A rental firm hires out welding equipment to fabrication shops and needs a floor-standing robotic arc welding arm with six powered joints. Its units go from site to site on trucks. They are bolted down by strangers, run long shifts among spatter, grinding dust and splashes, and come back knocked about. The firm's own fitters must be able to repair them with ordinary tools.

The arm carries a MIG torch and its own wire feeder. The controller and welding source stand in separate cabinets. If power fails, the arm must hold its pose and remember its position, and a fitter must be able to free one joint at a time. It should be a middle-priced machine.

The maker builds machinery from bought castings. It machines them itself, and cuts and hardens its own gears, but has no gear grinder. Ground gears have to be sent out.

| Need | Target or limit |
|---|---|
| Reach, turning axis to wrist centre | 1.81 m |
| Load on the tool face | 7 kg |
| Wire feeder carried on the arm | up to 9 kg |
| Directions served round the base | all, with no dead sector |
| Speed of the three arm joints | at least 130°/s |
| Speed of the three wrist joints | at least 320°/s |
| Return to a taught point, from any side | within 0.1 mm |
| Width across the wrist, without torch | at most 120 mm |
| Mass without welding equipment | at most 430 kg |
| Protection | IP54 |
| Floor fixing | three M16 bolts, triangle 520 mm wide and 450 mm long |
| Tool face | ISO 9409-1-40-4-M6 |
| Controller cables | rectangular hood size 16 B; 12-pole M23 plug |
| Volume | 400 a year |

## Design

**What the shoulder has to hold**

The worst static case is the lower arm lying level. I allow 45 kg for the upper arm with its motors and wrist, and 35 kg for the lower arm. Both are estimates to be weighed. With 7 kg of tool and 9 kg of feeder, the shoulder holds (45 + 7 + 9) × 9.81 × 0.855 + 35 × 9.81 × 0.43 = 659 Nm. The rod and harness come on top, so the joint needs about 700 Nm continuously, and a good deal more to accelerate.

Reach follows from the links. The shoulder stands 100 mm ahead of the turning axis, the lower arm is 855 mm long, and the wrist lies 870 mm ahead of the elbow and 150 mm above it. With the elbow opened to its stop, shoulder and wrist are 1,711 mm apart, which gives 1.81 m.

**Keeping the third gearbox off the elbow**

A motor and gearbox at the elbow would be the direct answer. The motor (8.2 kg) and the last gear wheel (about 7 kg) alone add 15 × 9.81 × 0.855 = 126 Nm. That takes the shoulder to 785 Nm before any gear case is counted, or the upper arm's overhang, which the rod now takes, and the drive gives 784 Nm. So the third gearbox sits at the shoulder, facing the second, and works the upper arm through a 185 mm crank and a rod as long as the lower arm. The price is elbow travel: 125° in all, so the arm cannot fold over backwards.

The rod is worst loaded at the end of travel, 65° from square. The third drive is limited to 1,019 Nm, which makes 1,019 / (0.185 × cos 65°) = 13 kN. The rod's 24 × 30 mm ductile iron section is bowed 18 mm off the line of pull, so it sees about 90 MPa in bending and pull together. Its roller bearings have a static rating of 65 kN.

**Three spur stages in oil**

The arm joints share one train: 19:116, 17:73 and 17:87 teeth, or 134:1. A 6.4 Nm motor gives 6.4 × 134 × 0.97³ = 784 Nm rated. The first two joints may peak at 1,960 Nm. At 150°/s the motor turns at 3,350 rpm, and its limit is 4,500.

Two stages would save a shaft and a wheel in each train, but each stage would need 11.6:1. The last wheel would then have 197 teeth and measure 591 mm, against 261 mm now. Bought precision reducers would have less play, but would leave the maker's gear cutting idle and the hirer's fitters with a sealed unit.

At peak the last mesh carries 1,960 / 0.1305 = 15.0 kN on a 30 mm face. With module 3 and a form factor of 0.30, the pinion's root stress is about 550 MPa. That calls for case-hardened 16MnCr5. The maker hobs and hardens the gears, and the flanks of the last two stages are ground outside. Bearings sit straight in the bored castings and no mesh is adjusted. Instead, each case's centre distances are measured and its pinions are ground to suit.

**Turning all the way round**

A crossed-roller bearing, 90 × 210 × 25 mm, carries everything above the base. A fixed stop pin and the horn that meets it would block about 14° of the circle. So the pin tips 17° either way on a dowel before it lies against its pocket, and the joint reaches ±180°. A rubber gaiter covers the pocket and sets the pin upright again.

The three floor bolts form a nearly equilateral triangle, so the shortest lever is 450 mm in every direction. The second and third drives both push against the turret, with up to 1,960 + 1,019 = 2,979 Nm. A hard stop also pushes the shoulder sideways with about 1,960 / 0.855 = 2.3 kN, 615 mm above the floor, or 1,410 Nm more. I allow 5,000 Nm, which pulls 5,000 / 0.45 = 11.1 kN on one M16 bolt. Under the neck, a 24 mm thick ring rib hands the tipping moment to six ribs.

**A narrow wrist at the end of a tube**

Motors in the wrist would break the 120 mm limit: two of the smallest, each 64 mm square, take 128 mm side by side. The three wrist motors therefore sit near the elbow. One turns the whole forearm tube through two spur stages (48:1). The other two drive concentric shafts through toothed belts.

The last 10:1 of each of these trains is in the wrist, as a 2:1 spur pair and a 5:1 bevel set. The inner shaft is 10 mm thick and about 1 m long. At peak it carries 2 Nm and twists 25 mrad, which is 2.5 mrad at the joint. With all the reduction at the rear it would carry 18 Nm and twist 230 mrad, all of it at the tool.

Torques at the wrist joints are 86, 28 and 13 Nm. The tilt drive also takes the reaction of the last joint. Its 28 Nm hold 7 kg whose centre lies 0.25 m ahead of the wrist centre and 0.1 m beside the flange's axis: 7 × 9.81 × (0.25 + 0.1) = 24 Nm, which leaves a little for the head's own weight and friction. The cast aluminium tube has 5 mm walls. It sags a little under the tool load, but by the same amount each time, which teaching absorbs.

**Iron below, aluminium beyond the elbow**

At 400 a year, sand castings suit the large pieces, since their patterns cost far less than dies. They ask for draft, even walls and generous corners. Base, gear housing and the covers of the three main gear trains are cast iron, which is stiff and takes bearing seats well. Lower arm, crank, rod and wrist fork are ductile iron, because they take knocks and reversing loads. The other castings beyond the elbow are aluminium, since the shoulder has to lift them. Shafts are turned and steel plates are laser-cut. Motors, bearings, seals, belts and bevel sets are bought.

**Cables that survive the turning joint**

Power and signal run as two separate trunks. Each lies in a slack coil under the deck, rises through a 78 mm acetal guide in the hollow centre, and branches to the main motors. The rest climbs inside the lower arm, held on both sides of each joint that it crosses. Welding hose and torch cable stay outside, where they can catch on things but can be changed in minutes.

Every motor has a brake that closes without current. Six guarded buttons on the base each free one brake, with 24 V from a keyed service line of the controller. A lithium cell keeps the position count.

**Building it and opening it again**

The turning joint is built into the gear housing from below: main bearing, gear shafts, then the fixed wheel, slid in sideways over the second wheel. Lower arm and crank go between the gear cases, and the output shafts are screwed to them. The upper arm is built on a bench and hoisted on. Its elbow shafts go into their bearings in place, at an estimated 8 kN. The four M5 screws in each flange draw them in, a little at a time on both sides, with 2 kN each. They are 30 mm long: when a shaft meets its bearing, its flange still stands 17 mm off the cheek, and 16 mm screws would end 5 mm short of it. To force a shaft out, the fitter moves the same screws into four threads between their holes, which set screws otherwise shut. They push it 21 mm, and it is free after 19.

Motors come off singly, but each takes its brake along. Two locking pins keep the arm from falling meanwhile, and both go in before the second or third motor comes off. With the lower arm upright and the upper arm level, one passes through the rim of the far gear case into the lower arm, and the other through the near case into the crank. If the arm has stopped elsewhere, a hoist brings it there. The pins, still to be added to the model, are bought hardened shafts, 12 mm thick and 180 mm long, and go out with each arm. The upright lower arm needs holding only against a push. The upper arm, with its centre taken 0.25 m ahead of the elbow, turns the crank with 45 × 9.81 × 0.25 + 7 × 9.81 × 1.12 + 9 × 9.81 × 0.235 = 208 Nm, or 1.3 kN on a pin 159 mm from the axis. Across the 32 mm between case and crank that bends the pin with 245 MPa at most, while even unhardened C45 steel yields only at about 340 MPa. The pins do not hold the wrist, so the torch must be propped before a wrist motor comes off or its brake is freed. The wrist comes out forwards with its two shafts, once the rear pulleys, their keys and the shafts' rear bearing are off and four M6 screws are out. Two lifting eyes on the gear housing serve loading.

**Checked against the brief**

The turning joint's encoder is not yet in the model that follows. Its ring, seat and cable have to be worked out, and it holds up the release.

- Reach: met, 1.81 m.
- Tool load and feeder: met statically on the estimated weights, 659 Nm plus rod and harness against 784 Nm, as long as the tool's centre of mass stays within the wrist's limits above. Gear life in hire use is to be tested.
- All directions: met, ±180°.
- Arm speed: met joint by joint, at 150°/s. With shoulder and elbow both at full speed in the same sense, the third motor would need 2 × 25 × 134 = 6,700 rpm. Its limit is 4,500, so the controller must slow that move.
- Wrist speed: met joint by joint, at 360, 360 and 450°/s. With the last two at full speed in opposing senses, one motor would need (60 + 75) × 48 = 6,480 rpm. Its limit is 5,000, so the controller must slow that move.
- Return within 0.1 mm from any side: missed. Play in the turning joint's three meshes adds up to 0.35 mrad cold, or 0.8 mm at the torch's tip, which reaches 1.81 + 0.52 = 2.33 m from the turning axis. Weight mostly holds the shoulder and elbow gears on one flank. Near balance it does not, and they have the same 0.35 mrad of play, so there the controller must end their moves from one side too. Approach from one side is to be tested. An encoder on the turning joint itself, much finer than 0.1 / 2,330 = 0.043 mrad, must let the controller take up the play; whether the joint then rests still is to be tested. The tilt joint's gears have 0.93 mrad of play too, or 0.48 mm at the tip, 0.52 m from the wrist centre, so the controller must end every wrist move from the same side. Whether that brings the tip within 0.1 mm has to be measured.
- Wrist width: met, 108 mm over the screw heads.
- Mass: met, 380 kg.
- IP54: lip seals, O-rings and gaskets are provided; to be tested.
- Floor fixing: met, three M16 bolts on a triangle 520 mm wide and 450 mm long.
- Tool face: met, four M6 threads on a 40 mm circle round a 25 mm pilot.
- Controller cables: met, sockets for a 16 B hood and a 12-pole M23 plug.
- Trucking: two eyes lift the arm. The pose in which it hangs level and travels has to be worked out.
- Holding and remembering the pose: provided for every joint; to be tested.
- Freeing one joint at a time: partly met. Each brake can be freed singly while the service line has 24 V, but moving the second or fifth joint also turns the next, and moving the fourth turns both joints after it. In a power cut that line is dead, so a 24 V, 2 Ah battery pack, which is not in the model yet, has to go out with each arm. It has a key switch and a 16 B hood of its own, which takes the place of the controller's and feeds the service line alone. At 0.5 A it keeps one brake free for 4 hours. A hoist must hold the arm before its second or third brake is freed. Does the hirer accept that other joints turn too?
- Repair with ordinary tools: met for belts, covers and the elbow shafts, whose own screws draw them in and force them out. Missed for gears and bearings that are pressed on, and for a bare spare motor of the first four joints, whose pinion has to be shrunk in. Spare motors and gear shafts therefore come with pinions, wheels and bearings fitted.
- Volume: suits sand patterns and general machine tools. Price: not costed; castings, bought parts and outside grinding have to be priced before release.

One weak spot bears on the hirer. Because pinions are ground to their own case, a spare main gear set has to be matched to that case. The maker must therefore file each case's measured centre distances, and have spare pinions ground to them. Can the hirer wait for that?

design.py (build123d, millimetres) builds the pieces and their assembly, and ends with product, the parts list, where each made piece names the folder of its shop programs. Its other words: bodies: what moves as one, the first standing still; joins: how the copies of a body hold; joints: a tree, each at 0 in the pose drawn; stops: copies that meet at the end of a range; loops: pins that close a linkage; couples: gears, screws, belts and cables; followers: pushed along until they touch; cables: drawn only; order: each copy with the way it comes from, and how far; show: about six seconds of the product at work; stands: false if it is held, hung or bolted down; mounted: what a wall, door or bench holds; pushed: stays until it is moved on; bends: pressed aside as the other moves; carries: the load of its use; yearly: how many are made in a year; spec: the ratings, loads, sizes and flows of such a product; drives: what moves each axis; tools: tool points with their payload; harnesses: wires and cables with their ends, holds and runs, cut to length; tolerances: datums, sizes and fits that matter, by piece. Part 1 of 5:

FILE: design.py
"""Six-axis arc welding robot with a parallel rod: 7 kg payload, 1.81 m reach."""

import math
from contextlib import contextmanager
from functools import cache

from build123d import *


# ---- Links and pose
SHOULDER_X, SHOULDER_Z = 100, 615
LOWER_ARM, CRANK, ELBOW_RISE, FOREARM, HAND = 855, 185, 150, 870, 65
TURN, LEAN, DIP, TILT = 27, -8, 23, -12  # axis 1; lower arm from upright; forearm below level; axis 5
RANGES = {1: (-180, 180), 2: (-100, 110), 3: (-60, 65), 4: (-185, 185), 5: (-115, 115), 6: (-400, 400)}
NEAR, FAR = -1, 1  # the sign of y
DRAFT, LEAD = 1.5, 0.5  # of cast faces; lead-in of seats and shaft ends
CLEAR = {3: 3.4, 4: 4.5, 5: 5.5, 6: 6.6, 8: 9, 10: 11}  # clearance holes, ISO 273
SINK = {4: 8, 5: 10, 6: 11, 8: 16, 10: 18}  # counterbores
PITCH = {3: 0.5, 4: 0.7, 5: 0.8, 6: 1, 8: 1.25, 10: 1.5, 16: 1.5}
NOTCH, NOTCH_LENGTH = (2, 1), 3  # wide and deep; the sync marks of a joint face each other at its zero

# ---- Bearings and seals: bore, outside, width
MAIN_BEARING, MAIN_INNER_CIRCLE, MAIN_OUTER_CIRCLE, MAIN_SINK = (90, 210, 25), 112, 187, 8.6
OUTPUT_BEARING, COVER_BEARING, CHEEK_BEARING = (100, 140, 25), (50, 90, 21.75), (100, 125, 13)
FIRST_BEARING, SECOND_BEARING = (20, 42, 12), (25, 47, 15)
ELBOW_BEARING, ROD_BEARING = (30, 55, 17), (25, 47, 30)  # the rod's has two rows of rollers, and bears 5 times the 13 kN of a blocked arm
SPINDLE_REAR_BEARING, SPINDLE_FRONT_BEARING, LAYSHAFT_BEARING = (50, 80, 16), (60, 95, 18), (10, 26, 8)
WRIST_BEARING, CENTRE_BEARING, PINION_BEARING, PINION_REAR_BEARING = (20, 32, 7), (8, 16, 5), (12, 32, 10), (12, 28, 8)
TILT_BEARING, MITRE_BEARING, PILOT_BEARING = (17, 30, 7), (25, 37, 7), (10, 22, 6)
NECK_SEAL, OUTPUT_SEAL, SPINDLE_SEAL = (150, 180, 15), (95, 120, 12), (70, 90, 10)
TILT_SEAL, COLLAR_SEAL, FLANGE_SEAL, NILOS = (40, 50, 4), (43, 53, 4), (28, 38, 7), 0.3  # a Nilos ring of that sheet keeps the grease in an open bearing
TIGHT, RUNNING = 0.01, 0.04  # a tight journal is so much larger than its bearing's bore (k5), a running one so much smaller than its bush
CONE_TIGHT = 0.03  # a journal in a tapered roller bearing's cone (n6)
CUP_TIGHT, PILOT_PLAY = 0.04, 0.12  # the seat of a tapered roller bearing's cup (P7); a pilot in its recess
WHEEL_PLAY = 0.02  # of a hardened wheel on its dowels, and of the fixed one on its hub; pilots and holes of both sides are ground in one holding
CENTRING_PLAY = 0.01  # of an output wheel on its shaft
GRIP, SMALL_GRIP = 0.04, 0.03  # a wheel is pressed on its seat, so that its key neither rocks nor carries the torque alone
SHIM, SHIM_BORES = 0.5, {26: 19, 28: 20, 30: 25, 37: 34.5, 47: 41, 55: 49, 80: 63, 90: 82}  # by outside diameter; picked at assembly, it sets preload, mesh or end float
CORD, CORD_GROOVE, CORD_LAND = 2.5, (3, 2), 3.5  # O-ring cord of the oil-filled cases: its groove, and that groove's middle from the room
THIN_CORD, THIN_GROOVE, SPIGOT_CORD = 1.5, (2, 1.2), 2
SQUEEZED, GASKET, MEMBRANE = 0.8, 2, 1  # every O-ring and flat seal is squeezed to this share of its thickness
RELIEF, RELIEF_DEPTH = 6, 1.5  # under a bearing in a blind seat, so that only its outer ring is held
CAGE, CAGE_ROOM = 1, 3  # a tapered roller bearing's cage stands so far beyond its cup's back, and has so much room
END_FLOAT = 0.3  # of a first shaft between the floors of its seats; its outer rings are a sliding fit (H7), so its bearings keep their clearance

# ---- Gears: module, teeth of the pinion, teeth of the wheel
STAGE_1, STAGE_2, STAGE_3 = (1, 19, 116), (2, 17, 73), (3, 17, 87)  # axes 1 to 3
ROLL_1, ROLL_2 = (0.8, 17, 103), (1, 17, 135)  # axis 4
WRIST_SPUR, WRIST_BEVEL, MITRE = (1, 18, 36), (1.5, 11, 55), (2, 16, 16)  # axes 5 and 6
PINION, WHEEL = 1, 2
BELT = (3, 20, 96)  # HTD 3M: pitch and teeth
# The last two meshes of axes 1 to 3 and the last of axis 4 have their flanks ground after hardening, to ISO 1328 grade 4. Nothing in a
# gearbox is adjusted: the centre distances of its bored seats are measured, and its pinions are ground to the thickness that leaves this play.
# Run-out takes 0.012 of it, and wheels 10 K warmer than their case 0.013 (0.008 each in stage 2). Axes 1 to 3 lose 0.35 mrad cold, 0.22 warm.
# Shims set the bevel gears. Hob and gear grinder are drawn as one cut, to the finished flank
BACKLASH = {STAGE_1: 0.08, STAGE_2: 0.02, STAGE_3: 0.03, ROLL_1: 0.06, ROLL_2: 0.02, WRIST_SPUR: 0.04, WRIST_BEVEL: 0.02, MITRE: 0.02}
FLANK_GRADE = 4


def centres(stage):
    return stage[0] * (stage[1] + stage[2]) / 2


def ratio(*stages):
    return math.prod(wheel / pinion for _, pinion, wheel in stages)


def tips(stage):
    """Outside diameters of pinion and wheel."""
    return stage[0] * (stage[1] + 2), stage[0] * (stage[2] + 2)


def polar(radius, angle, centre=(0, 0)):
    return centre[0] + radius * math.cos(math.radians(angle)), centre[1] + radius * math.sin(math.radians(angle))


def bearing_to(a, b):
    return math.degrees(math.atan2(b[1] - a[1], b[0] - a[0]))


def ring(circle, count, first=0, centre=(0, 0)):
    return [polar(circle / 2, first + 360 * k / count, centre) for k in range(count)]


def corners(length, width, centre=(0, 0)):
    return [(centre[0] + i * length / 2, centre[1] + j * width / 2) for i in (-1, 1) for j in (-1, 1)]


def between(radius, other, reach, hand):
    """The place that lies radius from the origin and reach from other."""
    far = math.hypot(*other)
    return polar(radius, bearing_to((0, 0), other) + hand * math.degrees(math.acos((radius**2 + far**2 - reach**2) / (2 * radius * far))))


def train(motor, angle, hand):
    """Motor, first shaft and second shaft of a main gear train about its output wheel."""
    first = polar(centres(STAGE_1), angle, motor)
    return motor, first, between(centres(STAGE_3), first, centres(STAGE_2), hand)


def ball_seat(bearing):
    """Diameter and depth of a blind seat, and of the relief under it."""
    return bearing[1], bearing[2], round(bearing[1]) - RELIEF, RELIEF_DEPTH


def cup_seat(bearing):
    return bearing[1] - CUP_TIGHT, bearing[2], SHIM_BORES[bearing[1]], CAGE_ROOM


FIRST_NEST, SECOND_NEST, ROLL_NEST = ball_seat(FIRST_BEARING), cup_seat(SECOND_BEARING), ball_seat(LAYSHAFT_BEARING)
COVER_NESTS = [(FIRST_NEST, END_FLOAT), (SECOND_NEST, SHIM)]  # in a cover each seat is so much deeper


# ---- Base
BASE_LOW, DECK, BOX_TOP, BASE_WALL, BASE_EDGE = 8, 150, 184, 9, 8
BASE_R, BASE_CENTRE, BOX_START, BOX_HALF = 238, 28, -205, 165
BOX_ROOF, BASE_REAR = (-355, -275), -419
FOOT_R, FOOT_HEIGHT, NICHE = 40, 48, 36
FEET = [(-182, -260), (-182, 260), (268, 0)]  # three M16 bolts on a triangle 520 x 450
FLOOR_HOLE, GUIDE_SEAT, GUIDE_DEPTH = 18.5, 35, 10  # 35 H8 seats for guide sleeves in the rear feet
FLOOR_WASHER = (17, 30, 3)  # ISO 7089
FLOOR_BOLT = (16, FOOT_HEIGHT + FLOOR_WASHER[2])  # what of it lies in the floor is not drawn
WEDGE_X, WEDGE_TOP = (-146, 45), 105
NECK_D, NECK_FOOT_D, NECK_TOP, BASE_BORE = 176, 216, 183, 88
SCREW_BOSS = 16  # round the M5 threads inside
RIB, RIB_LOW, RIB_ANGLES, RING_RIB_D, CROSS_RIB_X = 9, 60, (0, 60, -60, 125, -125), 200, -215
RING_RIB, STAR_LOW = 24, 80  # so thick a ring hands the arm's tilting moment to the ribs, which reach down to that level; the cables rise under it
STOP_AT, STOP_MOUNT, STOP_PIN = (218, 0), (66, 24), (22, 56)
# The horn tips the stop pin either way until its shank lies against the wall of its pocket, a little past the half turn
STOP_SHANK, STOP_PIVOT, STOP_TAIL, STOP_TILT, STOP_DOWEL, STOP_EYE, STOP_POCKET = 26, 105, 15, 17, (12, 50), 12.2, (28, 85)
DECK_BOSS_AT, DECK_BOSS, BLANK_AT = (-158, -15), (14, 16), (-288, 5)  # a screw shuts the spare hole in the roof of the box
MARK_AT, MARK = (25, -216), (46, 22, 8)  # calibration pad
BOTTOM_SHEET, BOTTOM_TAPE, BOTTOM_SPACER = 2, (20, 3), (5.3, 10, 2)  # the spacers leave the foam two thirds of its thickness
BOTTOM_SCREWS = [polar(BASE_R - 12, a, (BASE_CENTRE, 0)) for a in (-75, -25, 25, 75)] + [(x, s * y) for x, y in ((-120, BASE_R - 12), (-290, 198), (BASE_REAR + 12, 130)) for s in (NEAR, FAR)] + [(BASE_REAR + 12, 0)]
BACK = Plane(((BASE_REAR + BOX_ROOF[0]) / 2, 0, (BASE_LOW + BOX_TOP) / 2), (0, -1, 0), (BASE_LOW - BOX_TOP, 0, BOX_ROOF[0] - BASE_REAR))
BACK_WINDOW, BACK_PLATE, BACK_SCREWS = (190, 118), (230, 154, 4), corners(212, 130) + [(-106, 0), (106, 0)]
POWER_AT, POWER_CUT, POWER_SCREWS = (-10, 0), (35, 82), (32, 103)  # rectangular connector, size 16 B
SIGNAL_AT, SIGNAL_CUT, SIGNAL_SCREWS = (60, -36), 20, (19.8, 19.8)  # M23 flange socket
PE_TERMINAL = (0, -33, 5)  # the insert's own, which makes first and bonds housing and hood: place and height
EARTH_BAR_AT, EARTH_BAR, EARTH_WAYS = (48, 18), (8, 72, 8), [(0, 6.5 * (k - 3.5)) for k in range(8)]  # on bare metal behind the plate
EARTH_BAR_SCREWS = [(0, -31), (0, 31)]
EARTH_BAR_HOLES = [(EARTH_BAR_AT[0] + x, EARTH_BAR_AT[1] + y) for x, y in EARTH_BAR_SCREWS]
BOARD_X = sum(BOX_ROOF) / 2
BRAKE_AT, MEASURE_AT = (BOARD_X, -92), (BOARD_X, 92)
BOARD, BOARD_HOLES, STANDOFF = (60, 130, 1.6), (50, 120), 5
BUTTONS = [(0, 16 * (k - 2.5)) for k in range(6)]
BUTTON_WINDOW, BUTTON_HOLE, PANEL, PANEL_SCREWS = (20, 102), 14, (52, 112, 2), (38, 96)
BRAKE_AMPS = {1: 0.5, 2: 0.5, 3: 0.5, 4: 0.3, 5: 0.3, 6: 0.3}  # at 24 V
BATTERY_AT, EARTH_AT, BATTERY = (-238, 0), (-245, -60), (26, 50)  # a hand reaches both through the back window

# ---- Main gear trains: levels count from the faces of the inner bearings toward the motor
SECOND_WHEEL, FIRST_PINION, SECOND_PINION = (3, 23), (1, 25), (27, 61)
OUTPUT_RIM, OUTPUT_WEB, FIRST_WHEEL, MOTOR_PINION = (29, 59), (37, 51), (41, 55), (39, 57)
OUTER_SEATS, COVER_CONE, MOTOR_PAD = 64, 67, 98
FIRST_SEAT, SECOND_SEAT, RIM_BORE, WHEEL_BORE = 22, 30, 236, 56
FIRST_KEY, SECOND_KEY = (6, 6, 20), (8, 7, 20)  # DIN 6885: width, height, length
OUTPUT_CIRCLE, OUTPUT_BORE, OUTPUT_DOWEL = 73, 30, 8
OUTPUT_PILOT, OUTPUT_CAGE = 90, (130, 4)  # the shaft's end centres arm or crank; room for the cage between seal and cup
OUTPUT_RECESS = OUTPUT_PILOT + PILOT_PLAY
OUTPUT_O_RING = 85  # in the recess, outside the screws
OUTPUT_DOWELS, OUTPUT_DOWEL_DEPTH = ring(OUTPUT_CIRCLE, 2), 10
OUTPUT_SCREWS = [spot for k, spot in enumerate(ring(OUTPUT_CIRCLE, 12)) if k % 6]
SWING_TRAIN, SIDE_TRAIN = train((-208, 95), -83, 1), train((-68, -197), -5, -1)  # motor 1 stands beside the rod's plane
SHAFT_BOSS = 74
SWING_LEVEL, SIDE_LEVEL = 265, 119  # where level 0 lies: above the floor, and beside the middle plane
SWING_MOTOR_TURN, SIDE_MOTOR_TURN = 200, 243  # the way the connection box points
SWING_RISE = 14  # the pad of motor 1 lies so much further from its gears than the others
SWING_LUG, SWING_THREAD = 24, 17  # that pad has a boss round each screw; depth of their threads
MOTOR_HOLE, DOWEL = 30, 10
DOWEL_POSITION = 0.02  # of dowel holes that have no slot; each pair is finished in one holding
DOWEL_SLOT = 0.5  # a dowel in a slot has so much room each way

# ---- Motors: frame, flange, screw circle, screw, spigot, box across, box overhang, box depth, socket circle
MAIN_FRAME = (112, 10, 130, 8, 80, 120, 96, 26, 75)
WRIST_FRAME = (64, 8, 70, 5, 50, 68, 62, 30, 47)
MAIN_LENGTH, ROLL_LENGTH, WRIST_LENGTH, LID, SPIGOT = 127, 222, 116, 7, 3
# Shafts: diameter and length; the bore for the pinion and its depth; the cross pin and its distance from the end
MAIN_SHAFT, ROLL_SHAFT, WRIST_SHAFT = (24, 38, 16, 30, 4, 22), (14, 30, 8, 23, 3, 10), (9, 45)
SWING_SHAFT = (MAIN_SHAFT[0], MAIN_SHAFT[1] + SWING_RISE, *MAIN_SHAFT[2:])  # it reaches as close to the teeth as the others
SHANK_GRIP, ROLL_SHANK_GRIP = 0.03, 0.015  # a chilled pinion is shrunk into the warmed shaft; a main one then holds 150 Nm, and its pin only secures it

# ---- Axis 1 hub
HUB_FOOT, HUB_TOP, HUB_BORE, HUB_PILOT, HUB_CIRCLE, HUB_SINK = 180, 45, 86, 142, 126, 45
HUB_DOWELS, HUB_SCREWS = ring(HUB_CIRCLE, 2, 15), [spot for k, spot in enumerate(ring(HUB_CIRCLE, 12, 15)) if k % 6]
FIXED_WHEEL_BORE, WHEEL_DOWELS, WHEEL_DOWEL_DEPTH = 84, ring(108, 4, 45), 12
GUIDE_BORE, GUIDE_SPAN = 78, (128, 360)  # the plastic tube that lines the cables' way
HUB_O_RING, WHEEL_O_RING = 134, 124  # below and above the fixed wheel, outside its screws
MAIN_LEVEL = 61
LIP_LEADS, LIP_LEAD = {(NECK_SEAL[0], HUB_PILOT), (OUTPUT_SEAL[0], OUTPUT_PILOT)}, 20  # these tracks enter their seals against the lip, so a cone leads up to them (DIN 3760)

# ---- Gear housing and its covers
DRUM = [(55, 0, 168), (0, 0, 168), (-140, 0, 150), (*SWING_TRAIN[0], 74)]
DRUM_LOW, DRUM_TOP, DRUM_RIM, DRUM_EDGE = 256, 375, 22, 10
DRUM_SIDE = [(-350, 345), (-235, 345), (-110, DRUM_TOP), (115, DRUM_TOP), (170, 343), (240, 343)]
CABLE_HOLE, CABLE_PLATE, CABLE_PLATE_SCREWS = 100, (136, 4), ring(120, 4, 45)
GLANDS, GLAND_THREAD = [(-23, 16), (23, 16)], 32
CASE = [(0, 0, 170), (-130, -235, 40), (0, -200, 88)]  # about axis 2
CASE_IN, CASE_WALL, SEAM, CASE_EDGE, CASE_ROOM = 96, 9, 170, 26, 143
EYE_AT, EYE_R, EYE_HOLE, EYE_THICK = (-140, 138), 34, 32, 22
COVER_TOP, COVER_EDGE, COVER_FLAT, COVER_FLAT_D, COVER_SCREW_SEAT = 211, 30, 220, 216, 186
COVER_SCREWS = [polar(155, 164 - 34 * k) for k in range(6)] + [(124, -104), (-157, -55), (-157, -150), (-137, -262), (-22, -273), (48, -258), (88, -186)]
COVER_SCALLOP, COVER_HOLES = 28, [(-58, 8), (50, 87), (79, -42)]  # cast round each screw; blind M6 in the flat
COVER_DOWELS, COVER_DOWEL_DEPTH = [polar(155, 45), (-157, -205)], 12
FILLER_BOSS, COVER_BOSSES, COVER_BOSS = 40, [(40, 26, 8, (120, 0)), (34, 7, 3, (-45, -87))], 3  # a lug at the front of the flat, a ledge at its foot; their height
FILLER_AT, DRAIN_AT, PLUG, PLUG_SEAT = (-71, 70), (30, 278), 16, (26, 2)
COVER_DRAIN_AT, DRUM_FILLER_AT = (8, -250), (-175, 328)  # each filler also shows the oil's level, which in the drum covers the first wheel
NECK_DRAIN, GREASE_PAD = (0, 97, 213), 361  # the last oil runs out above the neck seal; the top bearing of axis 1 has grease and a plug of its own
POINTER = (86, 110, 5, 4)  # a rib on the far case, for the lower arm's sync mark: from, to, wide, high
LOCK_HOLE, LOCK_AT = 12.2, {NEAR: (-157, -25), FAR: (30, 155)}  # about axis 2; at the zero of axes 2 and 3 a 12 mm pin passes through each case's rim, into crank or lower arm
CASE_LINE, DRAIN_BOSS = (195, 80, 4, 1.5), 36  # the cores meet in a shallow step across each case: angle about axis 2, from, wide, deep
TRAY_LOW, TRAY_NECK_D, TRAY_NECK_LOW, TRAY_BORE = 242, 198, 187, 164
TRAY_SCREWS = [polar(DRUM[k][2] - DRUM_RIM / 2, a, DRUM[k]) for k, angles in enumerate(((-78, -45, -15, 15, 45, 78), (-97, 90), (-97, -125, -153, 180), (90, 160))) for a in angles]
TRAY_SCREWS += [(x, DRUM[1][2] - DRUM_RIM / 2 + 0.5) for x in (-70, -140)]
TRAY_DOWELS = [polar(DRUM[0][2] - DRUM_RIM / 2, -30, DRUM[0][:2]), polar(DRUM[2][2] - DRUM_RIM / 2 + 2 * DOWEL_SLOT, -139, DRUM[2][:2])]
HORN_AT, HORN, HORN_LOW = (-232, 0), (56, 34), 200  # a screw shuts the thread in its foot

# ---- Lower arm: level, back, front, half width, bevel
ARM_ROWS = [(0, -66, 66, 86, 8), (150, -36, 134, 86, 16), (240, -27, 133, 72, 18), (500, -27, 117, 62, 18), (660, -42, 97, 54, 16), (770, -42, 58, 53, 12), (LOWER_ARM, -36, 36, 53, 8)]
ARM_WALL, ARM_HUB_R, ARM_HUB_HALF, ARM_HEAD_R, ARM_HEAD_HALF = 6, 80, 90, 43, 56
FORK_Y, FORK_ROOF, HEAD_GAP, HEAD_WINDOW = (-70, 66), [(-90, 280), (-27, 168), (10, 125), (160, 92)], 30, (715, 815)
SHAFT_END = 86  # of the output shafts, beside the middle plane
THREAD_PAD = (100, 10, 15)  # diameter, height and slope; inside the far cheek it shuts the threads of the output shaft's screws, which stand in oil
ARM_BARS, ARM_BAR = [(25, 135), (22, 735)], (12, 26)  # carry the cable clips
DAMPER, DAMPERS = (30, 10), [(-47, 40, 692), (-37, -23, 170)]  # at the ends of axis 3 they meet a lug of the upper arm and the rod's lower eye
DAMPER_RIB = (18, 12)  # deep, high; it carries the lower damper's pad from cheek to cheek
ARM_STOPS, ARM_STOP_Y = [((-38, 135), 180), ((132, 121), -45)], 78  # seat and direction of the dampers at both ends of axis 2
LUG_Y, LUG_HALF, LUG_FEET = 69, 18, [(-45, -5), (70, 140)]  # the lugs that they meet stand on the drum
SYNC_HOLE, SYNC_AT = 4, (-38.5, 0)  # a pin passes through the far cheek into the lower arm at the zero of axis 3
ARM_BUMP = (97, -25, 660)

# ---- Crank and rod
CRANK_Y, CRANK_HUB_R, CRANK_EYE_R = (-68, -42), 56, 36
ROD_Y, ROD_WIDTH, ROD_DEPTH, ROD_EYE_R, ROD_EYE_WIDTH, ROD_BOW = -21, 24, 30, 32, 36, 18
ROD_SEAT = ROD_BEARING[1] - CUP_TIGHT  # P7; the fits take 0.03 of the bearing's C3 clearance of 0.035 to 0.06
ROD_PATH = [(0, 0), (0, 150), (ROD_BOW, 250), (ROD_BOW, 635), (0, 725), (0, LOWER_ARM)]
PIN_D, PIN_FLANGE, PIN_CIRCLE = 30, (58, 9), 45
LARGE_WASHER = (10.5, 30, 2.5)  # ISO 7093

# ---- Upper arm: x along the tube from the elbow; places across it are (y, z) about the tube's axis
CHEEK_Y, CHEEK_FACE = (58, 86), 85
CHEEK_BOSS_Y = {NEAR: 42, FAR: 50}  # the far one leaves room for the cables beside the rod's eye
CHEEK_LUG, CHEEK_LUG_Y = (24, 30), 34  # thick, wide; it ends where the rod's eye still slides off its pin
CHEEK_BAR = [(-CRANK, 0, 34), (80, -9, 42)]
CHEEK_WEB = [(-10, 0), polar(42, -10, CHEEK_BAR[1]), (132, 44), (132, 132), (56, 132)]
CHEEK_RIBS, CHEEK_RIB = [(102, 16), (92, 42)], (46, 7, 3, 50)  # their middles; long, wide, high, slope
STUB_D, STUB_FLANGE, STUB_CIRCLE = 38, (64, 9), 51
SPINE_R, SPINE_REAR, SPINE_BORE, SPINE_SCREWS = 48, -146, 68, ring(82, 4, 45)
ROLL_MOTOR = polar(101, 148)
ROLL_LAYSHAFT = between(centres(ROLL_2), ROLL_MOTOR, centres(ROLL_1), -1)
ROLL_CASE, ROLL_RIM, ROLL_X = [(0, 0, 84), (*ROLL_LAYSHAFT, 58), (*ROLL_MOTOR, 47)], 13.5, (68, 135)
ROLL_SCREWS = [polar(80, -160)] + [polar(77, a) for a in (-105, -50, 0, 50)] + [polar(51, a, ROLL_LAYSHAFT) for a in (70, 125)]
ROLL_DOWELS, ROLL_DOWEL, ROLL_DOWEL_DEPTH = [polar(77, -132), polar(77, 25)], 5, 9
ROLL_FLOOR, ROLL_WHEEL, ROLL_FIRST_WHEEL, ROLL_PAD = 84, (92, 108), (116, 126), 160
SPINDLE_REAR, SPINDLE_SEAT, SPINDLE_FRONT, SPINDLE_BORE = 62, 55, 200, 34
ROLL_KEY, SPINDLE_KEY, LAYSHAFT_SEAT, SPINDLE_GROOVE = (4, 4, 16), (8, 7, 25), 12, (57, 2.15)
NOSE_R, NOSE_END, NOSE_PLATE = 58, 250, 155
FEEDER_PAD, FEEDER_SCREWS = (54, 44, 88), [(86, 48), (116, 48)]  # long, wide, level
FEEDER_PLATE, FEEDER_AT, FEEDER, FEEDER_FEET = 8, (235, 88), (190, 100, 110), (150, 70)
MOTOR_PLATE = 12
PLATE_FLOAT = 0.5  # the drive shafts' rear bearing floats so far each way between a shoulder and a snap ring, as the arm warms
PLATE_GROOVE, PLATE_RING, PULLEY_SPACER = (33.2, 1.6), (28.6, 1.5), (20.1, 23)  # the spacer touches the inner ring alone
BELT_MOTORS = [(NEAR * 56, -75), (FAR * 56, -75)]
BELT_CASE = [(-76, -99, 16), (76, -99, 16), (76, -51, 16), (0, 0, 63), (-76, -51, 16)]
BELT_TAKE_UP, MOTOR_SLOT = 1.5, 6  # each motor shifts so far each way to tension its belt
BELT_COVER, BELT_COVER_WALL, BELT_COVER_SCREWS = 47, 4, [polar(55, 40), polar(55, 140), (-62, -108), (62, -108)]
BELT_PLANES, BELT_WIDTH, PULLEY_FACE, PULLEY_HUB, PULLEY_HUBS = (-171.5, -184.5), 9, 11, 8, (30, 20, 17)
PULLEY_KEY, MOTOR_KEY, MOTOR_KEY_AT = (3, 3, 14), (3, 3, 28), -29

# ---- Forearm
TUBE_REAR, TUBE_FRONT, SPINDLE_FLANGE, TUBE_CIRCLE = 264, 773, (108, 12), 92
TUBE_OUTSIDE = [(56, TUBE_REAR), (56, 296), (50, 312), (46, 744), (50, 754), (50, TUBE_FRONT)]
TUBE_WALL, TUBE_BORES, TUBE_LAND = 5, (70, 62), 22
OUTER_SHAFT, INNER_SHAFT, BUSH = (20, 13), 10, (10, 14, 10)

# ---- Wrist: x from the wrist centre
WRIST_R, WRIST_ROOT, FORK_R, FORK_HALF, FORK_BACK, FORK_GAP = 50, -85, 51, 47.5, 43, 27.5
FORK_SCREWS, FORK_SCREW_SEAT, FORK_DOWELS = corners(22, 72), -70, [(-27, 33), (27, -33)]
CROWN_ROOM, CROWN_FLOOR, CROWN_SPAN, CROWN_BORE, CROWN_CIRCLE, CROWN_SINK = 85, 32, (34, 42), 20, 31, (7.5, 4.2)
CROWN_SCREWS, CROWN_DOWELS = ring(CROWN_CIRCLE, 6, 30), ring(CROWN_CIRCLE, 2)
ROOT_FRONT, GEAR_ROOM, CENTRE_SEAT, PINION_POCKET = -53, -56, -53, [(22, -33.5), (17.5, -31.6)]
WRIST_COVER, WRIST_COVER_SPIGOT, WRIST_COVER_CAP, WRIST_COVER_SCREWS = 3.5, 4.5, (40, 6), ring(94, 8, 22.5)
TILT_R, TILT_HALF, TILT_NOSE, TILT_ROOM, TILT_FLOOR, MITRE_TOE_ROOM = 21.5, 26, 47, 34.5, 14, (30, 6)
COLLAR_BORE, COLLAR_SPAN, COLLAR_ROOM, CROSS_FLANGE = 40, (22, 33), 56, 39  # the tilt body's collar reaches into the far cheek's seal
CHEEK_SEALS = {NEAR: ("Tilt seal", TILT_SEAL), FAR: ("Collar seal", COLLAR_SEAL)}
MITRE_BORE, MITRE_SPAN, MITRE_BACK, MITRE_TIPS, WRIST_KEY = 12, (12, 26.5), 19.5, 34, (4, 4, 12)
BEVEL_FACE, BEVEL_SHIFT, MITRE_FACE, MITRE_WASHER = 9, 0.4, 7.5, (5.3, 15, 1.2)
FLANGE_FRONT, CAP_PLATE, CAP_BOSS, CAP_SCREWS = 37.5, 3.5, (42, 8), corners(44, 35)  # the flange's front bearing, and the cap before it
GREASE_PLUG, ROOT_PLUG_AT, COVER_PLUG_AT, TILT_PLUG_X = 5, (-68, 15), (-30, 0), 9  # each room of the wrist is filled through its own
FLANGE_D, FLANGE_THICK, FLANGE_PILOT, FLANGE_CIRCLE = 50, 9, (25, 5), 40  # ISO 9409-1-40-4-M6

# ---- Welding equipment
MOUNT, HOLDER, TORCH_OFFSET, TORCH_D, HOLDER_SCREWS = (72, 105), 20, 66, 36, ring(44, 4)
HOLDER_DOWELS, TORCH_COLLAR, TORCH_DOWEL_AT = ring(56, 2, 22.5), (50, 6), (0, -22)  # collar and dowel keep the tool point when the torch is changed
HOLDER_DOWEL_DEPTH = 6
TORCH_BODY, TORCH_NECK, TORCH_BEND, TORCH_TIP = (-52, 60), 120, 22, 170


# ======== Ways of modelling that several pieces share
ON_BASE = (Align.CENTER, Align.CENTER, Align.MIN)
UP, DOWN, FORWARD, BACKWARD = (0, 0, 1), (0, 0, -1), (1, 0, 0), (-1, 0, 0)
CUT = Mode.SUBTRACT


def hull(circles, inset=0):
    """The taut outline round circles (x, y, r)."""
    circles = [(x, y, r - inset) for x, y, r in circles]
    outermost = lambda angle: max(circles, key=lambda c: c[0] * math.cos(angle) + c[1] * math.sin(angle) + c[2])
    seen = [outermost(math.radians(a / 2 + 0.25)) for a in range(720)]
    chain = [c for c, before in zip(seen, seen[-1:] + seen) if c != before]
    normals = [bearing_to(a, b) - math.degrees(math.acos((a[2] - b[2]) / math.dist(a[:2], b[:2]))) for a, b in zip(chain, chain[1:] + chain[:1])]
    with BuildSketch() as outline:
        with BuildLine():
            for a, b, arrive, leave in zip(chain, chain[1:] + chain[:1], normals[-1:] + normals, normals):
                CenterArc(a[:2], a[2], arrive, (leave - arrive) % 360)
                Line(polar(a[2], leave, a), polar(b[2], leave, b))
        make_face()
    return outline.face()


def outline(points, radius=0):
    clockwise = sum(a[0] * b[1] - a[1] * b[0] for a, b in zip(points, points[1:] + points[:1])) < 0
    with BuildSketch() as shape:
        Polygon(*(points[::-1] if clockwise else points), align=None)
        if radius:
            fillet(shape.vertices(), radius)
    return shape.face()


def oblong(length, width, radius, centre=(0, 0), turn=0):
    with BuildSketch() as shape:
        with Locations(centre):
            RectangleRounded(length, width, radius, turn)
    return shape.face()


def circle(d, centre=(0, 0)):
    with BuildSketch() as shape:
        with Locations(centre):
            Circle(d / 2)
    return shape.face()


def prism(face, plane, start, end, draft=0, edge=0, mode=Mode.ADD):
    """A face extruded along a plane's normal from start to end, with draft, and its far edge rounded."""
    with BuildPart() as block:
        extrude(face if face.normal_at().Z > 0 else -face, abs(end - start), taper=draft)
        if edge:
            fillet(block.faces().sort_by(Axis.Z)[-1].edges(), edge)
    add(plane.offset(start) * (block.part if end > start else block.part.mirror(Plane.XY)), mode=mode)


def side_plane(side):
    """Sketches in (x, z), on the far side in (x, -z); levels count outward on that side."""
    return Plane.XZ if side == NEAR else Plane((0, 0, 0), (1, 0, 0), (0, 1, 0))


def side_prism(face, side, start, end, draft=0, edge=0, mode=Mode.ADD):
    prism(face, Plane.XZ, -side * start, -side * end, draft, edge, mode)


def level(spots, z):
    return [(x, y, z) for x, y, *_ in spots]


def beside(spots, y, centre=(0, 0)):
    return [(centre[0] + x, y, centre[1] + z) for x, z, *_ in spots]


def along(spots, x, rise=0):
    return [(x, y, z + rise) for y, z, *_ in spots]


def hole(spots, way, d, depth, lead=0):
    with Locations(*[Plane(spot, z_dir=way).location for spot in spots]):
        Cylinder(d / 2, depth, align=ON_BASE, mode=CUT)
        if lead:
            Cone(d / 2 + lead, d / 2, lead, align=ON_BASE, mode=CUT)


def boss(spots, way, d, height, draft=0, mode=Mode.ADD):
    with Locations(*[Plane(spot, z_dir=way).location for spot in spots]):
        if draft:
            Cone(d / 2, d / 2 - height * math.tan(math.radians(draft)), height, align=ON_BASE, mode=mode)
        else:
            Cylinder(d / 2, height, align=ON_BASE, mode=mode)


def seat(spots, way, size, deeper=0):
    """A blind bearing seat with its lead-in and relief."""
    d, depth, relief, room = size
    hole(spots, way, d, depth + deeper, LEAD)
    hole(spots, way, relief, depth + deeper + room)


def slot_ends(fixed, dowel):
    """A dowel's slot points at what locates the piece, and only keeps it from turning."""
    return [polar(way * DOWEL_SLOT, bearing_to(fixed, dowel), dowel) for way in (-1, 1)]


def dowel_slot(ends, d, start, end, plane=Plane.XY):
    for width, depth, draft in ((d, end, 0), (d + 2 * LEAD, start + math.copysign(LEAD, end - start), 45)):
        with BuildSketch() as slot:
            SlotArc(Edge.make_line(*ends), width)
        prism(slot.face(), plane, start, depth, draft, mode=CUT)


def dowel_seats(dowels, d, start, end):
    """A round hole for the first dowel, and a slot for the second."""
    hole(level(dowels[:1], start), UP if end > start else DOWN, d, abs(end - start), LEAD)
    dowel_slot(slot_ends(*dowels), d, start, end)


def mark(edge, inward):
    """Both ends of a notch that runs in from an edge."""
    return Vector(edge) - Vector(inward), Vector(edge) + Vector(inward) * NOTCH_LENGTH


def notch(ends, way):
    start, end = ends
    with BuildSketch() as slot:
        SlotCenterToCenter((end - start).length, NOTCH[0])
    prism(slot.face(), Plane((start + end) / 2, end - start, way), 0, NOTCH[1], mode=CUT)


def cord_groove(middle, plane, way, size=CORD_GROOVE):
    """An O-ring's groove along the edge of a face."""
    width, depth = size
    prism(offset(middle, width / 2, mode=Mode.PRIVATE).face() - offset(middle, -width / 2, mode=Mode.PRIVATE).face(), plane, 0, way * depth, mode=CUT)


def tight_seat(bearing):
    """N7, where nothing else keeps a ball bearing's outer ring in its seat."""
    return bearing[0], bearing[1] - TIGHT, bearing[2]


def blend(builder, radius):
    """Fillets the corner where the last feature meets the casting."""
    fillet(builder.edges(Select.NEW), radius)


def stepped(start, steps, inside=False):
    """(r, z) along steps of (diameter, end), with a lead-in on every outer corner."""
    points, sign = [], 1 if inside else -1
    for k, (d, end) in enumerate(steps):
        begin = steps[k - 1][1] if k else start
        lead = [LEAD * (end - begin > 2 * LEAD and not (0 <= n < len(steps) and sign * (steps[n][0] - d) <= 3 * LEAD)) for n in (k - 1, k + 1)]
        cone = [(d - steps[n][0]) / 2 / math.tan(math.radians(LIP_LEAD)) if 0 <= n < len(steps) and (round(d), steps[n][0]) in LIP_LEADS else 0 for n in (k - 1, k + 1)]
        points += [(d / 2 + sign * lead[0], begin)] * bool(lead[0] and not cone[0]) + [(d / 2, begin + (cone[0] or lead[0]))]
        points += [(d / 2, end - (cone[1] or lead[1]))] + [(d / 2 + sign * lead[1], end)] * bool(lead[1] and not cone[1])
    return points


def turned(start, steps, bores=None):
    """A body of revolution about z; a bore of diameter 0 is solid."""
    inner = [(r if r > LEAD else 0, z) for r, z in stepped(start, bores, True)] if bores else [(0, start), (0, steps[-1][1])]
    revolve(Plane.XZ * outline(stepped(start, steps) + inner[::-1]), Axis.Z)


def tooth(module, count, backlash, shift=0):
    """(radius, half angle) up one flank of an involute tooth of 20 degrees; it takes half of the mesh's backlash."""
    pitch, pressure = module * count / 2, math.radians(20)
    base, root, tip = pitch * math.cos(pressure), pitch - module * (1.25 - shift), pitch + module * (1 + shift)
    involute = lambda angle: math.tan(angle) - angle
    half = (math.pi / 2 + 2 * shift * math.tan(pressure) - backlash / 2 / module) / count + involute(pressure)
    low = max(base, root)
    radii = [low + (tip - low) * (k / 4) ** 1.5 for k in range(5)]
    return [(root, half)] * (root < base) + [(r, half - involute(math.acos(base / r))) for r in radii]


def cut_teeth(stage, gear, start, end):
    """Takes the gaps out of the blank of a stage's PINION or WHEEL; the first tooth lies on +x."""
    module, count = stage[0], stage[gear]
    flank, step = tooth(module, count, BACKLASH[stage]), 2 * math.pi / count
    spot = lambda r, angle: (r * math.cos(angle), r * math.sin(angle))
    with BuildSketch() as gap:
        with BuildLine():
            for points in ([spot(r, a) for r, a in flank], [spot(r, step - a) for r, a in flank]):
                Spline(*points[-5:])
                if len(points) > 5:
                    Line(*points[:2])
            (root, low), (tip, high) = flank[0], flank[-1]
            ThreePointArc(spot(root, low), spot(root, step / 2), spot(root, step - low))
            Polyline(spot(tip, high), spot(tip + module, step / 2), spot(tip, step - high))
        make_face()
    extrude([Pos(0, 0, start) * Rot(0, 0, 360 * k / count) * gap.face() for k in range(count)], end - start, dir=UP, mode=CUT)


def key_depth(key):
    """How deep the key lies in its shaft."""
    return {3: 1.8, 4: 2.5, 6: 3.5, 7: 4}[key[1]]


def keyseat(key, d, middle):
    with BuildSketch(Plane.YZ.offset(d / 2 - key_depth(key))) as slot:
        with Locations((0, middle)):
            SlotOverall(key[2], key[0], rotation=90)
    extrude(slot.sketch, key[1], dir=FORWARD, mode=CUT)


def keyway_top(key, d):
    return d / 2 - key_depth(key) + key[1] + 0.3


def keyway(key, d, start, end):
    with Locations((0, 0, start)):
        Box(keyway_top(key, d), key[0], end - start, align=(Align.MIN, Align.CENTER, Align.MIN), mode=CUT)


# ======== Base
def base_plan(inset=0):
    r, rear = BASE_R - inset, BASE_REAR - 6
    with BuildSketch() as plan:
        with BuildLine():
            ThreePointArc((BASE_CENTRE, -r), (BASE_CENTRE + r, 0), (BASE_CENTRE, r))
            Polyline((BASE_CENTRE, r), (BOX_START, r), (rear, BOX_HALF - inset), (rear, inset - BOX_HALF), (BOX_START, -r), (BASE_CENTRE, -r))
        make_face()
        fillet([v for v in plan.vertices() if abs(v.X - BOX_START) < 1], 40)
    return plan.face()


def base_shell(inset=0):
    """The drum with the connector box at its rear; with an inset, the room in it."""
    side = [(BASE_REAR + inset, BASE_LOW), (300, BASE_LOW), (300, DECK - inset), (BOX_START, DECK - inset), (BOX_ROOF[1], BOX_TOP - inset), (BOX_ROOF[0] + inset * 0.7, BOX_TOP - inset)]
    with BuildPart() as shell:
        prism(base_plan(inset), Plane.XY, BASE_LOW, BOX_TOP + 5, DRAFT)
        with BuildSketch(Plane.XZ) as profile:
            Polygon(*side, align=None)
            fillet([v for v in profile.vertices() if v.Y > BASE_LOW and v.X < 0], 14 - inset * 2 / 3)
        extrude(amount=300, both=True, mode=Mode.INTERSECT)
        walls = [f for f in shell.faces() if abs(f.normal_at().Z - math.sin(math.radians(DRAFT))) < 0.01]
        rim = [e for f in walls for e in f.edges() if sum(e in other.edges() for other in walls) == 1 and e.center().Z > BASE_LOW + 1]
        fillet(rim, BASE_EDGE - inset / 3)
    return shell.part


def foot(spot):
    return hull([(*spot, FOOT_R), (spot[0] - 60 * (spot[1] == 0), spot[1] * 0.82, FOOT_R)])


@cache
def base_outside():
    with BuildPart() as base:
        add(base_shell())
        for spot in FEET:
            prism(foot(spot), Plane.XY, BASE_LOW, FOOT_HEIGHT + 2, 3, 4)
            blend(base, 6)
            prism(circle(2 * FOOT_R - 6, spot), Plane.XY, BASE_LOW, 0, 3)
        for side in (NEAR, FAR):  # a wedge runs forward from each rear foot
            ends = [[(BASE_R - 20, 0), (out, 0), (out - 2, low - BASE_LOW), (BASE_R - 20, high - BASE_LOW)] for out, low, high in ((294, FOOT_HEIGHT + 4, WEDGE_TOP + 12), (BASE_R - 6, WEDGE_TOP - 5, WEDGE_TOP + 5))]
            lean = [Plane((x, 0, BASE_LOW), (0, 1, 0), (1, 0, -0.04 * way)) for x, way in zip(WEDGE_X, (1, -1))]
            loft([plane * outline([(side * y, z) for y, z in points]) for plane, points in zip(lean, ends)], ruled=True)
            prism(outline([(FEET[0][0], side * 220), (WEDGE_X[0] + 10, side * 220), (WEDGE_X[0] + 10, side * 290), (FEET[0][0], side * 297)]), Plane.XY, BASE_LOW, FOOT_HEIGHT + 1, 3)
        with Locations((FEET[2][0] - 32, 0, BASE_LOW)):  # a buttress over the front foot, with a niche for its bolt
            Cone(62, 24, WEDGE_TOP - BASE_LOW, align=ON_BASE)
        boss([(*FEET[2], FOOT_HEIGHT + 2)], UP, NICHE, DECK, -DRAFT, CUT)
        revolve(Plane.XZ * outline([(0, DECK - 5), (NECK_FOOT_D / 2 + 5, DECK - 5), (NECK_D / 2 + 4, DECK + 14), (NECK_D / 2, DECK + 22), (NECK_D / 2 - 0.5, NECK_TOP), (0, NECK_TOP)]), Axis.Z)
        prism(oblong(*MARK[:2], 4, MARK_AT), Plane.XY, DECK - 5, DECK + MARK[2], 3, 2)
        blend(base, 3)
        prism(circle(DECK_BOSS[0], DECK_BOSS_AT), Plane.XY, DECK - 5, DECK + DECK_BOSS[1], 3, 3)
    return base.part


def stop_pocket(wall=0):
    """Its ends lean as the stop pin does when it is tipped; with a wall, the block round it."""
    (width, floor), lean, knee = STOP_POCKET, math.radians(STOP_TILT), STOP_PIVOT + STOP_TAIL + 3
    half = lambda z: STOP_SHANK / 2 / math.cos(lean) + (z - STOP_PIVOT) * math.tan(lean)
    with BuildPart() as pocket:
        loft([Pos(0, 0, z) * oblong(width + 2 * wall, 2 * (half(max(z, knee)) + wall), 10 + wall / 2, STOP_AT) for z in (floor - wall, knee, DECK)], ruled=True)
    return pocket.part


@cache
def base_room():
    with BuildPart() as room:
        add(base_shell(BASE_WALL))
        for angle in RIB_ANGLES:
            prism(oblong(200, RIB, 1, polar(RING_RIB_D / 2 + 96, angle), angle), Plane.XY, STAR_LOW, DECK, mode=CUT)
        prism(oblong(-CROSS_RIB_X - RING_RIB_D / 2, RIB, 1, ((CROSS_RIB_X - RING_RIB_D / 2) / 2, 0)), Plane.XY, STAR_LOW, DECK, mode=CUT)
        prism(oblong(2 * RIB, 2 * BASE_R, 1, (CROSS_RIB_X, 0)), Plane.XY, RIB_LOW, BOX_TOP, mode=CUT)
        prism(circle(RING_RIB_D - RIB + 2 * RING_RIB) - circle(RING_RIB_D - RIB), Plane.XY, RIB_LOW + 40, DECK, mode=CUT)
        for spot in FEET:
            prism(foot(spot), Plane.XY, 0, FOOT_HEIGHT, mode=CUT)
        boss([(*FEET[2], 0)], UP, NICHE + 3 * BASE_WALL, DECK, mode=CUT)
        boss(level(BOTTOM_SCREWS, 0), UP, SCREW_BOSS, 30, mode=CUT)
        boss([(*FEET[2], 0)], UP, 2 * (FOOT_R + BASE_WALL), 20, mode=CUT)  # carries the foam seal round the front foot
        add(stop_pocket(12), mode=CUT)
        boss(level([BATTERY_AT, EARTH_AT], BOX_TOP), DOWN, SCREW_BOSS, BOX_TOP - DECK + 18, mode=CUT)
        boss([(0, 0, DECK - 20)], UP, BASE_BORE, NECK_TOP - DECK + 20)
    return room.part


def on_back(spots, height=0):
    return [tuple(BACK.from_local_coords((x, y, height))) for x, y in spots]


def board_holes(at):
    return corners(*BOARD_HOLES, at)


BASE_CLIPS = [(CROSS_RIB_X, -28), (CROSS_RIB_X, 28)]
HUB_SCREW_SEAT = DECK - BASE_WALL + 1
STOP_DOWEL_END = (STOP_AT[0] - 21, 0, STOP_PIVOT)  # it is driven in from the front foot's niche
BASE_MARK = mark((0, -NECK_D / 2, NECK_TOP), (0, 1, 0))


def make_base():
    with BuildPart() as base:
        add(base_outside())
        add(base_room(), mode=CUT)
        prism(oblong(*BACK_WINDOW, 12), BACK, 0, -BASE_WALL - 1, mode=CUT)
        prism(oblong(*BUTTON_WINDOW, 8, BRAKE_AT), Plane.XY, BOX_TOP, BOX_TOP - BASE_WALL - 1, mode=CUT)
        hole([(0, 0, NECK_TOP)], DOWN, HUB_PILOT + PILOT_PLAY, NECK_TOP - HUB_FOOT, LEAD)
        hole(level(HUB_SCREWS, HUB_FOOT), DOWN, CLEAR[10], HUB_FOOT - HUB_SCREW_SEAT)
        hole(level(HUB_SCREWS, HUB_SCREW_SEAT), DOWN, SINK[10], 5)
        hole(level(HUB_DOWELS, HUB_FOOT), DOWN, DOWEL, 12, LEAD)
        notch(BASE_MARK, DOWN)
        hole(level(FEET, 0), UP, FLOOR_HOLE, FOOT_HEIGHT)
        hole(level(FEET, FOOT_HEIGHT), UP, NICHE - 2, 4)
        hole(level(FEET[:2], 0), UP, GUIDE_SEAT, GUIDE_DEPTH, LEAD)
        add(stop_pocket(), mode=CUT)
        hole([STOP_DOWEL_END], FORWARD, STOP_DOWEL[0], FEET[2][0] - STOP_DOWEL_END[0])
        hole(level(BOTTOM_SCREWS, BASE_LOW), UP, 5, 11)
        hole(on_back(BACK_SCREWS), -BACK.z_dir, 5, BASE_WALL + 1)
        hole(level(corners(*PANEL_SCREWS, BRAKE_AT), BOX_TOP), DOWN, 4, BASE_WALL)
        hole(level([BLANK_AT], BOX_TOP), DOWN, 10, BASE_WALL)
        hole(level(board_holes(BRAKE_AT) + board_holes(MEASURE_AT), BOX_TOP - BASE_WALL), UP, 3, 6)
        hole(level(BASE_CLIPS, RIB_LOW) + level([BATTERY_AT, EARTH_AT], DECK - 18), UP, 5, 11)
    return base.part


# ======== Gear housing
AXIS_2 = (SHOULDER_X, SHOULDER_Z)
SWING_PAD, SWING_ROOF, MAIN_SEAT = (SWING_LEVEL + h for h in (MOTOR_PAD + SWING_RISE, OUTER_SEATS, MAIN_LEVEL + MAIN_BEARING[2]))
OUTPUT_CUP = CASE_IN + OUTPUT_SEAL[2] + OUTPUT_CAGE[1]
OUTPUT_BOSS = OUTPUT_CUP + 22
SPIGOT_RECESS = SPIGOT + SQUEEZED * SPIGOT_CORD  # an O-ring lies under the motor's spigot


def motor_screws(frame, at, turn):
    return ring(frame[2], 4, turn + 45, at)


SWING_SCREWS = motor_screws(MAIN_FRAME, SWING_TRAIN[0], SWING_MOTOR_TURN)


def side_room(margin=0):
    motor, first, second = SIDE_TRAIN
    return hull([(0, 0, CASE_ROOM), (*second, tips(STAGE_2)[1] / 2 + 5), (*motor, 24), (*first, tips(STAGE_1)[1] / 2 + 4)], -margin)


def drum_room(margin=0):
    return hull(DRUM, DRUM_RIM - margin)


def drum_clips():
    """Where the motor cables are clipped to the drum's flanks: place and outward direction."""
    near = [((*polar(DRUM[2][2], angle, DRUM[2]), 322), (*polar(1, angle), 0)) for angle in (197, 215)]
    angle = bearing_to(DRUM[0], DRUM[3]) - math.degrees(math.acos((DRUM[0][2] - DRUM[3][2]) / math.dist(DRUM[0][:2], DRUM[3][:2])))
    return near + [((*polar(run, angle + 90, polar(DRUM[0][2], angle, DRUM[0])), 322), (*polar(1, angle), 0)) for run in (190, 143)]


def lug(stop, angle, feet):
    """Its top lies flat against a damper of the lower arm when axis 2 stands at that angle."""
    seat_at, way = stop
    face = polar(DAMPER[1], way, seat_at)
    middle = polar(math.hypot(*face), bearing_to((0, 0), face) - angle, AXIS_2)
    rear, front = sorted(polar(side * LUG_HALF, way - angle + 90, middle) for side in (-1, 1))
    return outline([(feet[0], DRUM_TOP - 25), (feet[1], DRUM_TOP - 25), front, rear, polar(2 * LUG_HALF, way - angle, rear)])

@cache
def housing_casting():
    shoulder = Pos(*AXIS_2)
    with BuildPart() as housing:
        prism(hull(DRUM), Plane.XY, DRUM_LOW, DRUM_TOP + 5)
        with BuildSketch(Plane.XZ) as profile:
            Polygon(*DRUM_SIDE, (DRUM_SIDE[-1][0], 0), (DRUM_SIDE[0][0], 0), align=None)
            fillet([v for v in profile.vertices() if DRUM_SIDE[0][0] < v.X < DRUM_SIDE[-1][0]], 60)
        extrude(amount=200, both=True, mode=Mode.INTERSECT)
        fillet([e for e in housing.edges() if e.bounding_box().min.Z > DRUM_LOW + 1 and not (e.geom_type == GeomType.LINE and abs(e.tangent_at().Y) > 0.999)], DRUM_EDGE)
        boss([(*SWING_TRAIN[0], SWING_ROOF)], UP, 2 * DRUM[3][2] - 4, SWING_PAD - SWING_ROOF, DRAFT)
        blend(housing, 5)
        for spot in SWING_SCREWS:
            prism(circle(SWING_LUG, spot), Plane.XY, SWING_PAD, SWING_ROOF, 0, SWING_LUG / 3)
        for side in (NEAR, FAR):
            side_prism(shoulder * hull(CASE), side, SEAM, CASE_IN, 0, CASE_EDGE)
            side_prism(shoulder * hull([(*EYE_AT, EYE_R), (-130, 30, 35), (-30, 130, 35)]), side, SEAM, SEAM - EYE_THICK, 0, 5)
            blend(housing, 5)
            angle, start, width, depth = CASE_LINE
            side_prism(shoulder * oblong(CASE[0][2], width, 1, polar(start + CASE[0][2] / 2, angle), angle), side, CASE_IN - 1, CASE_IN + depth, mode=CUT)
        boss(beside([DRAIN_AT], NEAR * SEAM), (0, 1, 0), DRAIN_BOSS, DRUM_RIM / 2)
        hole(beside([EYE_AT], -SEAM, AXIS_2), (0, 1, 0), EYE_HOLE, 2 * SEAM)
        for stop, angle, feet in zip(ARM_STOPS, RANGES[2], LUG_FEET):
            side_prism(lug(stop, angle, feet), FAR, LUG_Y, CASE_IN + CASE_WALL)
        side_prism(shoulder * oblong(POINTER[1] - POINTER[0], POINTER[2], 2, (sum(POINTER[:2]) / 2, 0)), FAR, CASE_IN, CASE_IN - POINTER[3], 20)
        prism(drum_room(), Plane.XY, DRUM_LOW, SWING_ROOF, 0, 5, CUT)
        hole([(0, 0, SWING_ROOF)], UP, CABLE_HOLE, 60)
        for side in (NEAR, FAR):
            side_prism(shoulder * side_room(), side, SEAM, CASE_IN + CASE_WALL, 0, 8, CUT)
            out = (0, side, 0)
            boss(beside([(0, 0)], side * (CASE_IN + 2), AXIS_2), out, OUTPUT_BEARING[1] + 16, OUTPUT_BOSS - CASE_IN - 2)
            blend(housing, 4)
            boss(beside(SIDE_TRAIN[1:], side * (CASE_IN + 2), AXIS_2), out, SHAFT_BOSS, SIDE_LEVEL - CASE_IN - 2)
            blend(housing, 4)
    return housing.part


def make_gear_housing():
    motor, first, second = SWING_TRAIN
    with BuildPart() as housing:
        add(housing_casting())
        # axis 1
        hole([(0, 0, SWING_ROOF)], UP, MAIN_BEARING[1], MAIN_SEAT - SWING_ROOF, 2 * LEAD)
        hole([(0, 0, MAIN_SEAT)], UP, 156, 2)
        hole(level(ring(MAIN_OUTER_CIRCLE, 12), MAIN_SEAT), UP, 8, 17)
        seat([(*first, SWING_ROOF)], UP, FIRST_NEST)
        seat([(*second, SWING_ROOF)], UP, SECOND_NEST, NILOS)
        hole([(*second, GREASE_PAD)], UP, PLUG_SEAT[0], DRUM_TOP - GREASE_PAD)
        hole([(*second, GREASE_PAD)], DOWN, PLUG, GREASE_PAD - SWING_ROOF)
        hole(level(TRAY_SCREWS, DRUM_LOW), UP, 8, 20)
        hole(level(TRAY_DOWELS, DRUM_LOW), UP, DOWEL, 14, LEAD)
        hole([(*motor, SWING_PAD)], DOWN, MAIN_FRAME[4], SPIGOT_RECESS, LEAD)
        hole([(*motor, SWING_PAD)], DOWN, MOTOR_HOLE, SWING_PAD - SWING_ROOF + 1)
        hole(level(SWING_SCREWS, SWING_PAD), DOWN, 8, SWING_THREAD)
        hole(level(CABLE_PLATE_SCREWS, DRUM_TOP), DOWN, 6, DRUM_TOP - MAIN_SEAT)
        for spot, side, depth in ((DRAIN_AT, NEAR, DRUM_RIM + 1), (DRUM_FILLER_AT, FAR, DRUM_RIM + 8)):
            hole(beside([spot], side * SEAM), (0, -side, 0), PLUG_SEAT[0], SEAM - DRUM[0][2] + PLUG_SEAT[1])
            hole(beside([spot], side * DRUM[0][2]), (0, -side, 0), PLUG, depth)
        for spot, out in drum_clips():
            hole([spot], -Vector(out), 5, 11)
        # axes 2 and 3
        for side in (NEAR, FAR):
            inward, on = (0, -side, 0), lambda spots, y: beside(spots, side * y, AXIS_2)
            hole(on([(0, 0)], OUTPUT_BOSS), inward, OUTPUT_BEARING[1] - CUP_TIGHT, OUTPUT_BOSS - OUTPUT_CUP, LEAD)
            hole(on([(0, 0)], OUTPUT_CUP), inward, *OUTPUT_CAGE)
            hole(on([(0, 0)], CASE_IN + OUTPUT_SEAL[2]), inward, *OUTPUT_SEAL[1:], 2 * LEAD)
            for spot, nest in zip(SIDE_TRAIN[1:], (FIRST_NEST, SECOND_NEST)):
                seat(on([spot], SIDE_LEVEL), inward, nest)
            hole(on(COVER_SCREWS, SEAM), inward, 8, 18)
            hole(on(COVER_DOWELS, SEAM), inward, DOWEL, 14, LEAD)
            hole(on([LOCK_AT[side]], SEAM), inward, LOCK_HOLE, SEAM - CASE_IN)
    return housing.part


@cache
def tray_outside():
    with BuildPart() as tray:
        prism(hull(DRUM), Plane.XY, DRUM_LOW, TRAY_LOW, 3, 2)
        prism(circle(TRAY_NECK_D + 2), Plane.XY, TRAY_LOW + 1, TRAY_NECK_LOW, DRAFT)
        prism(circle(TRAY_NECK_D + 18), Plane.XY, TRAY_LOW + 1, TRAY_LOW - 9, 45)
        prism(oblong(*HORN, 14, HORN_AT), Plane.XY, TRAY_LOW + 1, HORN_LOW, 8, 3)
        blend(tray, 5)
        boss(level(SWING_TRAIN[1:], DRUM_LOW), UP, SHAFT_BOSS, SWING_LEVEL - DRUM_LOW, 5)
    return tray.part


TRAY_MARK = mark((0, 0.5 - TRAY_NECK_D / 2, TRAY_NECK_LOW), (0, 1, 0))


def make_bottom_cover():
    """Closes the gear case of axis 1. Its neck holds the lip seal, and its horn meets the stop pin."""
    with BuildPart() as tray:
        add(tray_outside())
        hole([(0, 0, TRAY_NECK_LOW)], UP, TRAY_BORE, DRUM_LOW - TRAY_NECK_LOW)
        hole([(0, 0, TRAY_NECK_LOW)], UP, NECK_SEAL[1], NECK_SEAL[2], 2 * LEAD)
        for spot, nest in zip(SWING_TRAIN[1:], COVER_NESTS):
            seat([(*spot, SWING_LEVEL)], DOWN, *nest)
        hole([NECK_DRAIN], (0, 1, 0), PLUG_SEAT[0], 5)
        hole([NECK_DRAIN], (0, -1, 0), PLUG, NECK_DRAIN[1] - TRAY_BORE / 2 + 1)
        notch(TRAY_MARK, UP)
        hole(level([HORN_AT], HORN_LOW), UP, 6, 14)
        cord_groove(drum_room(CORD_LAND), Plane.XY.offset(DRUM_LOW), -1)
        hole(level(TRAY_SCREWS, DRUM_LOW), DOWN, CLEAR[8], DRUM_LOW - TRAY_LOW)
        hole(level(TRAY_SCREWS, TRAY_LOW + 1), DOWN, 15, 1)
        dowel_seats(TRAY_DOWELS, DOWEL, DRUM_LOW, TRAY_LOW)
    return tray.part


# The side covers are drawn about axis 2, with z outward from the joint face.
COVER_SEATS, COVER_PAD = (SIDE_LEVEL + h - SEAM for h in (OUTER_SEATS, MOTOR_PAD))
COVER_PLUGS = [(*FILLER_AT, COVER_FLAT + COVER_BOSS - SEAM), (*COVER_DRAIN_AT, COVER_TOP - SEAM)]


@cache
def cover_outside():
    top, flat = COVER_TOP - SEAM, COVER_FLAT - SEAM
    with BuildPart() as cover:
        prism(hull(CASE), Plane.XY, 0, top, 4, COVER_EDGE)
        with BuildSketch(Plane.XZ):
            with BuildLine():
                Polyline((152, top - 16), (0, top - 16), (0, flat), (COVER_FLAT_D / 2, flat))
                RadiusArc((COVER_FLAT_D / 2, flat), (152, top - 16), 75)
            make_face()
        revolve(axis=Axis.Z)
        prism(oblong(MAIN_FRAME[0] + 12, MAIN_FRAME[0] + 12, 22, SIDE_TRAIN[0], SIDE_MOTOR_TURN), Plane.XY, 8, COVER_PAD, 3)
        blend(cover, 6)
        for face in [circle(FILLER_BOSS, FILLER_AT)] + [oblong(*size) for size in COVER_BOSSES]:
            prism(face, Plane.XY, top - 4, flat + COVER_BOSS, 3, 1.5)
        boss(level(COVER_SCREWS, COVER_SCREW_SEAT - SEAM + 1), UP, COVER_SCALLOP, flat, -5, CUT)
    return cover.part
